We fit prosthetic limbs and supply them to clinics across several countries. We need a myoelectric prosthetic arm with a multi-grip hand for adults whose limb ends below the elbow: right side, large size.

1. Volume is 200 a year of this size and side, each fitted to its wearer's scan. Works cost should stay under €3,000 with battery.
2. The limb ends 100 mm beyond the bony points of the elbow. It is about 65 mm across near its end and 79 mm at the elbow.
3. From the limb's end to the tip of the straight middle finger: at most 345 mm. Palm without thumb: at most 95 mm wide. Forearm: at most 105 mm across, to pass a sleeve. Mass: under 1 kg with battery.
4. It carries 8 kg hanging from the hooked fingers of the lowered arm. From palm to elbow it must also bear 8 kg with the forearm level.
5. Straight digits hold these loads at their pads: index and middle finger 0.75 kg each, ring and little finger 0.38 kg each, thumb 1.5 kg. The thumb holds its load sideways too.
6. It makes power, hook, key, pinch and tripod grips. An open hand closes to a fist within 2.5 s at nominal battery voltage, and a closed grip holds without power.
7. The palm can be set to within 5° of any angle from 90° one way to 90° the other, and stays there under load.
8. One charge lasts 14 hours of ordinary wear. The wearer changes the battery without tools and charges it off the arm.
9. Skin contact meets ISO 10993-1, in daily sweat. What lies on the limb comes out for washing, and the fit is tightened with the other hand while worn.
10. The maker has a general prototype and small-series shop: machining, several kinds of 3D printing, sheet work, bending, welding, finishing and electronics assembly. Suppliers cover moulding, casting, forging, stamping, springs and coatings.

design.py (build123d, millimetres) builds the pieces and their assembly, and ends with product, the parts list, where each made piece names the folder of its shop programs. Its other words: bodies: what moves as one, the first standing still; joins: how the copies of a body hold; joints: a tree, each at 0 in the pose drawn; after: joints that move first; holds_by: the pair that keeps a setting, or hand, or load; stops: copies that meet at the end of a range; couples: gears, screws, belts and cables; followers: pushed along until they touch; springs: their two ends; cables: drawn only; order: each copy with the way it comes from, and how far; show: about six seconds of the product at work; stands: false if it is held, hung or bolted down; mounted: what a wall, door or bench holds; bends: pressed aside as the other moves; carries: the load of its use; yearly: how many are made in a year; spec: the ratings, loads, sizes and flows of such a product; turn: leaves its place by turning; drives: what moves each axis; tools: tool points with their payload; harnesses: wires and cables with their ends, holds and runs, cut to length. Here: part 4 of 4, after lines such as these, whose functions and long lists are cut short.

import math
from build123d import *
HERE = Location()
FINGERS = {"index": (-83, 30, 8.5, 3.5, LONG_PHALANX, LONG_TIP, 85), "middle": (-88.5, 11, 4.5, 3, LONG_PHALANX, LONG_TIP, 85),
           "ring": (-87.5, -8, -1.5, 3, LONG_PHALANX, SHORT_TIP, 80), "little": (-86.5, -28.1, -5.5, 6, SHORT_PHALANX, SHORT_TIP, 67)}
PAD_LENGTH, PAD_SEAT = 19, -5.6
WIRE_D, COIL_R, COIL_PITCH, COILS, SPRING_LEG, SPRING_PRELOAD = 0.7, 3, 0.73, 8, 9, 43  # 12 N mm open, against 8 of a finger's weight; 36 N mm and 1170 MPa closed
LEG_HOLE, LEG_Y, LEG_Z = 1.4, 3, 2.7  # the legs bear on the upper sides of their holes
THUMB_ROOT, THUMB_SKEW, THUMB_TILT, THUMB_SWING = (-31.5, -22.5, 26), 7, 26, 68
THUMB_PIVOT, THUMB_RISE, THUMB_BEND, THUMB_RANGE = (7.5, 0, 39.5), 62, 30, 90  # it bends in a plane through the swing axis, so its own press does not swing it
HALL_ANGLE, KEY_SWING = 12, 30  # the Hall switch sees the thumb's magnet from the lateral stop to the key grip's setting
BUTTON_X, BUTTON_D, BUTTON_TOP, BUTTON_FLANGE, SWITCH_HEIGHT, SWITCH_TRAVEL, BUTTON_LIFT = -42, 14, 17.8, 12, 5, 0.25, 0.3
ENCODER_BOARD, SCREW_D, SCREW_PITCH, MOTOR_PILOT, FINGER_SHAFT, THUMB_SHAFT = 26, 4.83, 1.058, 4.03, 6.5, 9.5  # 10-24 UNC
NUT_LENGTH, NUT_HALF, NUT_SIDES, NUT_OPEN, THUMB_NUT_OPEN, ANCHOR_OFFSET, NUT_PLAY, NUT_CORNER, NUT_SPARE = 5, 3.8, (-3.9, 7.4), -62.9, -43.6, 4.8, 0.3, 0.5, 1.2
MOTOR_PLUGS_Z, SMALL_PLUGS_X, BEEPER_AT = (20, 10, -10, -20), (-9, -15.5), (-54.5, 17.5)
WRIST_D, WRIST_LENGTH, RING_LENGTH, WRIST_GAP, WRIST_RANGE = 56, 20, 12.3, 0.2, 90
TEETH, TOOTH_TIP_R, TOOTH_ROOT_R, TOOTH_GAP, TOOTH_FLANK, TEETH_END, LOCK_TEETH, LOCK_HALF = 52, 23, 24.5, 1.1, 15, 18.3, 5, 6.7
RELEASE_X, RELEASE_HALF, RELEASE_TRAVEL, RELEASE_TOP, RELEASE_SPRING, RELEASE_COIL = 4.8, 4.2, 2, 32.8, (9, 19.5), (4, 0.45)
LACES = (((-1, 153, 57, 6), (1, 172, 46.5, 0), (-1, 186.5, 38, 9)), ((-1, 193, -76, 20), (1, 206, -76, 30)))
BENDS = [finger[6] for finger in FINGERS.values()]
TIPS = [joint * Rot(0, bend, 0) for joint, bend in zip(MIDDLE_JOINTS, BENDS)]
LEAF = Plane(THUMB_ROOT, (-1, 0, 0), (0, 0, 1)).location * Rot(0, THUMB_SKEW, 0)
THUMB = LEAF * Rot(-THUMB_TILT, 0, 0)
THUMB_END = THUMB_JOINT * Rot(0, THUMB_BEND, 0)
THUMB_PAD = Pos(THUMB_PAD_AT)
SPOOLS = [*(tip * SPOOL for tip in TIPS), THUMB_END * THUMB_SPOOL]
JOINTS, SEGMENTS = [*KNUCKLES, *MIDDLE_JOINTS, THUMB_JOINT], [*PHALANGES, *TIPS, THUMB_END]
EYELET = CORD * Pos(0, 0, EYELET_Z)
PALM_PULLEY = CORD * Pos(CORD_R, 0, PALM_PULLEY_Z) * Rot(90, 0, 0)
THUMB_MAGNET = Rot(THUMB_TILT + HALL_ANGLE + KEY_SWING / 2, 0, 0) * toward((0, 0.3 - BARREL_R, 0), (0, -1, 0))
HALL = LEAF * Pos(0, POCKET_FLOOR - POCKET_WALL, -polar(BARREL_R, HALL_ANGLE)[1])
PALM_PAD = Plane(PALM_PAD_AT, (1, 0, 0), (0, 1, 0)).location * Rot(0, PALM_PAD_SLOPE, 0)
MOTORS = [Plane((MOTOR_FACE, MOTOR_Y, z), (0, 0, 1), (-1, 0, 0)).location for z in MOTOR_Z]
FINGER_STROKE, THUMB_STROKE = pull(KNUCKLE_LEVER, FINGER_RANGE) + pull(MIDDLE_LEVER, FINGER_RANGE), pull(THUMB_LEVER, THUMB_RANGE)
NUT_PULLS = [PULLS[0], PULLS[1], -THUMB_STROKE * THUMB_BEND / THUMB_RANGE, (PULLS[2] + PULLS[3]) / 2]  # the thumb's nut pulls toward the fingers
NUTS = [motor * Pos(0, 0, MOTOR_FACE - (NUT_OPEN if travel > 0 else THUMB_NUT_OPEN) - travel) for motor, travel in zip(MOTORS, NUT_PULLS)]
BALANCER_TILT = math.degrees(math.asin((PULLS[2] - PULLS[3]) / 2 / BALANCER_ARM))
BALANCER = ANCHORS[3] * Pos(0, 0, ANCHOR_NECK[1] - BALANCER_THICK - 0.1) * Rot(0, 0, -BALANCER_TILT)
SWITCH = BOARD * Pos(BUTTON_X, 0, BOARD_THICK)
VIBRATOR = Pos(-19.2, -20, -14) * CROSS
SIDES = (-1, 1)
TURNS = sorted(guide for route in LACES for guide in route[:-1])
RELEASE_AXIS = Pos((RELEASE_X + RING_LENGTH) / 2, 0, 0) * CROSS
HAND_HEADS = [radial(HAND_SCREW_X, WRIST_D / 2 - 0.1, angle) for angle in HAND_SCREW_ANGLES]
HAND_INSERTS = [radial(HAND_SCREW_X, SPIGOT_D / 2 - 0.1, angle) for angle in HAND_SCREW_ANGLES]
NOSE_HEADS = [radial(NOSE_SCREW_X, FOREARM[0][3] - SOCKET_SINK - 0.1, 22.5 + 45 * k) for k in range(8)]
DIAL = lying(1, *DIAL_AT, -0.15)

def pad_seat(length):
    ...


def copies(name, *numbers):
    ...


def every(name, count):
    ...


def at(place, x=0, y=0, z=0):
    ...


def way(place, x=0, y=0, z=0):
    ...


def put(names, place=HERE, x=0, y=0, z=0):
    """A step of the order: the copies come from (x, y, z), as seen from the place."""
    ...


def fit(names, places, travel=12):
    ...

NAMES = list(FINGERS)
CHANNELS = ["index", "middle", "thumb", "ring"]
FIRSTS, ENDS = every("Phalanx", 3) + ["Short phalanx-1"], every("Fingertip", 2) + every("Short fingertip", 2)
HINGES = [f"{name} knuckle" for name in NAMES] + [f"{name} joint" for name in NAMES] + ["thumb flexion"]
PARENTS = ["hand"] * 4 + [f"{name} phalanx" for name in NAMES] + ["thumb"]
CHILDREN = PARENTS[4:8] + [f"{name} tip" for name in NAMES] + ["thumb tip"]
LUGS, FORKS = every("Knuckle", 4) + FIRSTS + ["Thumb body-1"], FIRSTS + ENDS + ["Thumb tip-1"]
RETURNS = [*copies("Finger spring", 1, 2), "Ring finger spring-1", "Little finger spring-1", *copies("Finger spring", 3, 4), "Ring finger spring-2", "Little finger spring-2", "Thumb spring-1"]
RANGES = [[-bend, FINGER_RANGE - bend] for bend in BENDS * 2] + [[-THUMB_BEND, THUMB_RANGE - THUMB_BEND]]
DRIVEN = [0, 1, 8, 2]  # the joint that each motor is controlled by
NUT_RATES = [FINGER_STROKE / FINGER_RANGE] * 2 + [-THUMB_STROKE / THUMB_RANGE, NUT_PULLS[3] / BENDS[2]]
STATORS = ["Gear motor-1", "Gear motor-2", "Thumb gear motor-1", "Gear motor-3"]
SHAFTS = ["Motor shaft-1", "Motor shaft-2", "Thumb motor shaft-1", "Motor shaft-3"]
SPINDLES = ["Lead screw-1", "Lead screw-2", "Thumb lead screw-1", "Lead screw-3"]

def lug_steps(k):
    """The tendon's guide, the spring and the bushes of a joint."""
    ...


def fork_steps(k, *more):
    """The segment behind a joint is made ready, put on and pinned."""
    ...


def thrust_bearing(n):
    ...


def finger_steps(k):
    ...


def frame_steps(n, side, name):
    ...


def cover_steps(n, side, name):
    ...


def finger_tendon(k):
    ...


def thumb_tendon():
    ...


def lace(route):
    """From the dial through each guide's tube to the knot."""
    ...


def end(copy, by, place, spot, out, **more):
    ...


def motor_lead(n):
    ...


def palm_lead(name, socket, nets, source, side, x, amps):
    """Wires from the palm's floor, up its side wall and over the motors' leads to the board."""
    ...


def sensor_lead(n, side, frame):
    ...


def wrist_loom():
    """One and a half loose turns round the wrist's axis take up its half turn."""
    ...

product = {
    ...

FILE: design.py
    "joins": [
        *([f"Joint pin-{k + 1}", FORKS[k], "press"] for k in range(9)), *([f"Bush-{k + 1}", LUGS[k // 2], "press"] for k in range(18)),
        *([f"Finger pad-{k + 1}", ENDS[k], "glue"] for k in range(4)), ["Thumb pad-1", "Thumb tip-1", "glue"], ["Palm pad-1", "Palm-1", "glue"],
        *([copy, "Thumb body-1", "press"] for copy in ("Swing pin-1", "Torque insert case-1", "Pulley axle-2")), ["Thumb magnet-1", "Thumb body-1", "glue"], ["Torque insert shaft-1", "Thumb swivel-1", "press"],
        *([f"Tendon guide-{2 * k + n}", piece, "glue"] for k in range(9) for n, piece in ((1, LUGS[k]), (2, FORKS[k]))), *([f"Tendon spool-{k + 1}", FORKS[k + 4], "press"] for k in range(5)),
        *([f"Lace guide-{n}", "Inner frame-1" if guide[0] < 0 else "Outer frame-1", "glue"] for n, guide in enumerate(TURNS, 1)),
        ["Tendon eyelet-1", "Palm-1", "glue"], ["Hall switch-1", "Palm-1", "glue"], ["Vibrator-1", "Palm-1", "glue"], ["Back plate-1", "Palm-1", "snap"],
        *([f"Anchor pin-{n}", f"Drive nut-{n}", "press"] for n in range(1, 5)), ["Pulley axle-1", "Palm-1", "press"], *([f"Nut buffer-{n}", f"Guide rod-{n}", "press"] for n in range(1, 5)),
        *([f"Bearing outer ring-{n}", "Bearing plate-1", "press"] for n in range(1, 5)), *([f"Guide rod-{n}", "Bearing plate-1", "press"] for n in range(1, 5)),
        ["Hand connector-1", "Main board-1", "solder"], ["Switch body-1", "Main board-1", "solder"], ["Wrist connector-1", "Wrist ring-1", "glue"],
        *([f"Insert-{k + 1}", piece, "press"] for k, piece in enumerate(["Inner frame-1"] * 2 + ["Outer frame-1"] * 4)), *([copy, "Palm-1", "press"] for copy in every("Hand insert", 3)),  # knurled, and pressed in hot
        *([f"Sensor cover-{n}", f"Sensor housing-{n}", "glue"] for n in (1, 2)), *([f"Electrode-{k + 1}", f"Sensor housing-{k // 3 + 1}", "glue"] for k in range(6)),
        *([f"Cover magnet-{k + 1}", ("Inner frame-1", "Outer frame-1", "Inner cover-1", "Outer cover-1")[k // 4], "glue"] for k in range(16)),
        *([f"Cover magnet-{n + 8}", f"Cover magnet-{n}", "magnet"] for n in range(1, 9)),
        *([copy, "Wrist socket-1", "glue"] for copy in every("Battery contact", 2)), ["Battery-1", "Wrist socket-1", "snap"],
    ],
    "joints": [
        {"name": "wrist", "type": "hinge", "on": "forearm", "moves": "hand", "at": at(HERE, TEETH_END + 2), "axis": [1, 0, 0], "range": [-WRIST_RANGE, WRIST_RANGE],
         "after": {"wrist release": RELEASE_TRAVEL}, "holds_by": ["Wrist button-1", "Wrist housing-1"]},
        {"name": "wrist release", "type": "slide", "on": "hand", "moves": "wrist button", "at": at(RELEASE_AXIS, z=TOOTH_TIP_R), "axis": [0, -1, 0], "range": [0, RELEASE_TRAVEL]},
        {"name": "thumb swing", "type": "hinge", "on": "hand", "moves": "thumb", "at": at(LEAF), "axis": way(LEAF, x=-1), "range": [0, THUMB_SWING],
         "after": {HINGES[k]: RANGES[k][0] for k in range(3)}, "holds_by": ["Torque insert case-1", "Torque insert shaft-1"]},  # the wearer swings it while the hand is open
        *({"name": HINGES[k], "type": "hinge", "on": PARENTS[k], "moves": CHILDREN[k], "at": at(JOINTS[k]), "axis": way(JOINTS[k], y=1), "range": RANGES[k]} for k in range(9)),
        *({"name": f"{name} motor", "type": "hinge", "on": "hand", "moves": f"{name} screw", "at": at(MOTORS[k]), "axis": [-1, 0, 0]} for k, name in enumerate(CHANNELS)),
        *({"name": f"{name} pull", "type": "slide", "on": "hand", "moves": f"{name} nut", "at": at(NUTS[k]), "axis": [1, 0, 0],
           "range": sorted(round(travel - NUT_PULLS[k], 2) for travel in ((0.1, -THUMB_STROKE - 3) if k == 2 else (-0.1, FINGER_STROKE + NUT_SPARE)))} for k, name in enumerate(CHANNELS)),
        {"name": "balance", "type": "hinge", "on": "ring nut", "moves": "balancer", "at": at(BALANCER, z=1.5), "axis": [0, 1, 0], "range": [round(side * 30 - BALANCER_TILT) for side in SIDES]},
        {"name": "mode button", "type": "slide", "on": "hand", "moves": "hand button", "at": at(HERE, BUTTON_X, BUTTON_FLANGE + 2), "axis": [0, -1, 0], "range": [-BUTTON_LIFT, SWITCH_TRAVEL]},
        {"name": "mode switch", "type": "slide", "on": "hand", "moves": "switch", "at": at(SWITCH, z=SWITCH_HEIGHT), "axis": [0, -1, 0], "range": [0, SWITCH_TRAVEL]},
        {"name": "tension dial", "type": "hinge", "on": "forearm", "moves": "dial", "at": at(DIAL, z=6), "axis": way(DIAL, z=1), "holds_by": ["Dial knob-1", "Dial base-1"]},
    ],
    "stops": [
        *({"joint": HINGES[k], "at": limit, "between": [FORKS[k], LUGS[k]]} for k in range(9) for limit in RANGES[k]),
        *({"joint": "wrist", "at": side * WRIST_RANGE, "between": ["Wrist retainer-1", "Wrist housing-1"]} for side in SIDES),
        *({"joint": "thumb swing", "at": end, "between": ["Thumb body-1", "Thumb swivel-1"]} for end in (0, THUMB_SWING)),
        {"joint": "wrist release", "at": RELEASE_TRAVEL, "between": ["Wrist button-1", "Wrist ring-1"]}, {"joint": "wrist release", "at": 0, "between": ["Wrist button-1", "Wrist housing-1"]},
    ],
    # Motor, lead screw, nut, tendon. A free finger bends its knuckle first, where the lever is larger, and meets the thumb (bent 8) pad on pad at 86 and 22 degrees;
    # the contact's arms, 74 and 35, are then as the tendon's levers, so the pinch stands. The thumb is set to 56 degrees for the pinch, and to 64 for the tripod grip.
    # A tendon fixes only the sum of its finger's two bends, and the balancer only the sum of two fingers' pulls;
    # springs and the thing gripped share them out
    "couples": [
        *({"follows": f"{name} pull", "drive": HINGES[DRIVEN[k]], "ratio": NUT_RATES[k], "cable": True} for k, name in enumerate(CHANNELS)),
        *({"follows": f"{name} motor", "drive": f"{name} pull", "ratio": 360 / SCREW_PITCH, "between": [SPINDLES[k], f"Drive nut-{k + 1}"]} for k, name in enumerate(CHANNELS)),
        {"follows": "balance", "drive": "ring knuckle", "ratio": BALANCER_TILT / BENDS[2], "cable": True},
        {"follows": "little knuckle", "drive": "balance", "ratio": BENDS[3] / BALANCER_TILT, "cable": True},
        *({"follows": HINGES[k + 4], "drive": HINGES[k], "ratio": 1, "cable": True} for k in range(4)),
    ],
    "bends": [[f"Sensor strap-{n}", f"Sensor cover-{n}"] for n in (1, 2)],
    "followers": [{"joint": "mode switch", "between": ["Switch plunger-1", "Hand button-1"], "toward": -1}],
    # The greased 10-24 thread (36%) and the nut's guide (87%) give 1.85 N of pull for each N mm; the screw locks itself, so a grip is held without current.
    # Fingers: 63 N mm at the limit, 26.5 without end. The 117 N on the straight knuckle's lever, its least, give 0.57 N m after guide and spring:
    # 7.7 N at the pad of the straight finger and about 12 N in the pinch. 10.2 mm/s close the pinch in 1.3 s and the fist in 2.1 s.
    # Thumb: 58 N mm at the limit, 42 without end; 80% of the 107 N pass the two pulleys to a mean lever of 7.7. That is 22 N at the pad (15 N straight), and 6.7 mm/s close in 1.8 s.
    # At power-up each nut finds its zero against its rubber buffer, at a quarter of the current.
    "drives": [{"joint": HINGES[j], "by": [STATORS[k], SHAFTS[k]], **({"rated": 0.45, "peak": 0.62, "speed": 49} if k == 2 else {"rated": 0.23, "peak": 0.57, "speed": 43})} for k, j in enumerate(DRIVEN)],
    "tools": [{"on": "Palm-1", "at": at(PALM_PAD, z=-12), "payload_kg": 8},  # it hangs in the hooked fingers, on the locked screws, 90 N a tendon
              *({"on": ENDS[k], "at": at(TIPS[k] * pad_seat(FINGERS[NAMES[k]][5]), PAD_LENGTH / 2), "payload_kg": kg} for k, kg in enumerate((0.75, 0.75, 0.38, 0.38))),
              {"on": "Thumb tip-1", "at": at(THUMB_END * THUMB_PAD, 4.4, 0, -2.5), "payload_kg": 1.5}],
    "springs": [
        *({"copy": RETURNS[k], "from": [PARENTS[k], at(JOINTS[k], -SPRING_LEG, -LEG_Y, COIL_R)], "to": [CHILDREN[k], at(SEGMENTS[k], SPRING_LEG, LEG_Y, COIL_R)]} for k in range(9)),
        {"copy": "Button spring-1", "from": ["hand", at(RELEASE_AXIS, z=RELEASE_SPRING[0])], "to": ["wrist button", at(RELEASE_AXIS, z=RELEASE_SPRING[1])]},
    ],
    # Rails: pack 7.4 V with its own fuse, two wires and two wrist pins a pole, 4 A slow fuse, switch Q1 (worked by the hand's button; it cuts drives and logic) -> VM to two DRV8847; regulator 3.3 V, 0.15 A.
    # Motors 1 to 4: U2 and U3, limited to 1 A (thumb 0.6 A) for the moment of gripping, 0.4 A running; their encoders on 3.3 V to U1; one six-wire lead each to J2 to J5.
    # Muscle sensors: 3.3 V, 1 mA each, to U1's converter, and the pack: wrist loom, through the wrist's eight pins to J1. Vibrator: Q3, J6. Thumb's Hall switch: J7.
    # Tendons are braided polyethylene, 550 N, stretched before use. Each has a spliced eye on its pin, or is threaded through the balancer, before the block goes in.
    # Its other end is knotted inside its spool, which is wound taut and pressed home; drawn out on an M3 screw and turned on, it takes up stretch. Eyes and knots are left off
    "cables": [*(finger_tendon(k) for k in range(4)), thumb_tendon(), *(lace(route) for route in LACES)],
    "harnesses": [*(motor_lead(n) for n in range(1, 5)),
                  palm_lead("Vibrator lead", "J6", (("+3V3", "red"), ("VIB", "blue")), end("Vibrator-1", "lead", VIBRATOR, (5, 0, 1.5), (1, 0, 0), row=[0, 0, 1], pitch=0.8), -1, SMALL_PLUGS_X[0], 0.07),
                  palm_lead("Thumb sensor lead", "J7", (("+3V3", "orange"), ("GND", "black"), ("THUMB", "white")),
                            end("Hall switch-1", "lead", HALL, (-5.5, -0.85, 0), (-1, 0, 0), row=[0, 0, 1], pitch=1.27), 1, SMALL_PLUGS_X[1], 0.003),
                  wrist_loom(), sensor_lead(1, -1, "Inner frame-1"), sensor_lead(2, 1, "Outer frame-1")],
    "order": [
        {"group": "actuators", "steps": [
            put("Actuator block-1"), *(put(list(motor), x=20) for motor in zip(STATORS, SHAFTS)), put(every("Motor screw", 8), x=-40),
            put(every("Hub washer", 3), x=-40), put(thrust_bearing(5), x=-40),
            *(step for n, screw in enumerate(SPINDLES, 1) for step in (
                {"group": f"spindle {n}", "steps": [put(f"Drive nut-{n}"), *[put("Balancer-1", y=-8)] * (n == 4), put(f"Anchor pin-{n}", y=-12), put(screw, x=36)]},
                put(f"@spindle {n}", x=-44))),
            put("Nut buffer-3", y=10),
            {"group": "bearings", "steps": [put("Bearing plate-1"), *(put([f"Bearing outer ring-{n}", f"Bearing inner ring-{n}"], x=-8) for n in range(1, 5)), put(every("Guide rod", 4), x=8),
                                            *(put(thrust_bearing(n), x=44) for n in range(1, 5)), put(copies("Nut buffer", 1, 2, 4), x=44)]},
            put("@bearings", x=-42), put(every("Plate screw", 2), x=-14),
            put(every("Set screw", 4), y=8)]},  # last, with each screw pushed onto its thrust bearing, so that no pull reaches a gearbox
        {"group": "thumb", "steps": [
            put("Thumb body-1"), put("Thumb magnet-1", THUMB * THUMB_MAGNET, z=6), put("Tendon pulley-2", THUMB, z=-16), put("Pulley axle-2", THUMB, x=20),
            *lug_steps(8), *fork_steps(8, put("Tendon spool-5", SPOOLS[4], z=-15), put("Thumb pad-1", THUMB_END * THUMB_PAD, x=3, z=-8)), put("Thumb swivel-1", LEAF, y=-20, z=-7),
            put("Swing pin-1", THUMB, x=16), put(["Torque insert case-1", "Torque insert shaft-1"], THUMB, x=-18), put("Thumb hatch-1", THUMB, y=6), put("Hatch screw-1", THUMB, y=10)]},
        {"group": "hand", "steps": [
            put("Palm-1"), *fit(every("Hand insert", 3), HAND_INSERTS), put("Tendon pulley-1", PALM_PULLEY, x=11), put("Pulley axle-1", PALM_PULLEY, z=12), put("Tendon eyelet-1", EYELET, z=16),
            put("Palm pad-1", PALM_PAD, z=-8), put(["Hall switch-1", "Vibrator-1"], y=50),
            put("@thumb", LEAF, y=50), put(every("Leaf screw", 2), LEAF, y=14), put(every("Leaf tail screw", 2), y=30),
            *(step for k in (3, 2, 1, 0) for step in finger_steps(k)),
            {"put": ["@actuators"], "turn": {"at": at(HERE, 0, -7), "axis": [0, 0, -1], "angle": 15}, "path": [[-5.5, 1.5, 0], [0, 45, 0]]}, put(every("Block screw", 4), y=20),
            {"group": "controller", "steps": [put("Main board-1"), put("Hand connector-1", y=-8), put(["Switch body-1", "Switch plunger-1"], y=8)]},
            {"put": ["@controller"], "path": [[0, 10, 0], [-19, 0, 0], [0, 30, 0]]}, put(every("Board screw", 4), y=14),
            {"group": "back", "steps": [put("Back shell-1"), put("Hand button-1", y=-25)]}, put("@back", y=40), put(every("Shell screw", 4), y=14), put("Back plate-1", y=40)]},
        {"group": "wrist", "steps": [put("Wrist ring-1"), put("Wrist connector-1", x=-18), put("Button spring-1", y=24), put("Wrist button-1", x=18), put("Wrist housing-1", x=14),
                                     put("Wrist retainer-1", x=14), put(every("Retainer screw", 4), x=18)]},
        put("Wrist socket-1"), put(every("Battery contact", 2), z=40), put("@wrist", x=-20), *fit(every("Socket screw", 8), NOSE_HEADS), put("Elbow socket-1", x=20),
        *frame_steps(1, -1, "Inner frame-1"), *frame_steps(2, 1, "Outer frame-1"),
        put("@hand", x=-25), *fit(every("Hand screw", 3), HAND_HEADS), put("Battery-1", z=60),
        *cover_steps(1, -1, "Inner cover-1"), *cover_steps(2, 1, "Outer cover-1"),
    ],
    "show": [
        {"move": {HINGES[j]: RANGES[j][0] for j in DRIVEN}, "seconds": 2.1}, {"move": {"thumb swing": THUMB_SWING}, "seconds": 0.6},
        {"move": {"mode button": SWITCH_TRAVEL}, "seconds": 0.2}, {"move": {"mode button": 0}, "seconds": 0.2},
        {"move": {"index knuckle": -30, "middle knuckle": -30, "ring knuckle": -18, "thumb flexion": 0}, "seconds": 1.5},
        {"move": {"wrist release": RELEASE_TRAVEL}, "seconds": 0.2}, {"move": {"wrist": -WRIST_RANGE}, "seconds": 0.8}, {"move": {"wrist": 0}, "seconds": 0.8}, {"move": {"wrist release": 0}, "seconds": 0.2},
        {"move": {"index knuckle": -70, "middle knuckle": -70, "ring knuckle": -60, "thumb flexion": -THUMB_BEND}, "seconds": 1}, {"move": {"thumb swing": KEY_SWING}, "seconds": 0.5},
        {"move": {"index knuckle": -5, "middle knuckle": -5, "ring knuckle": 0}, "seconds": 1.6}, {"move": {"thumb flexion": 14}, "seconds": 1},
    ],
    "carries": [{"on": ["Palm-1"], "newtons": 80, "way": [-1, 0, 0]}],  # 8 kg hanging from the lowered arm; the hooked fingers pass it to the palm
    "stands": False, "mounted": ["Elbow socket-1"],  # the wearer's limb holds it
    "spec": {"grams": 880, "volts": 7.4, "watts": 1.2, "run_hours": 14},
}
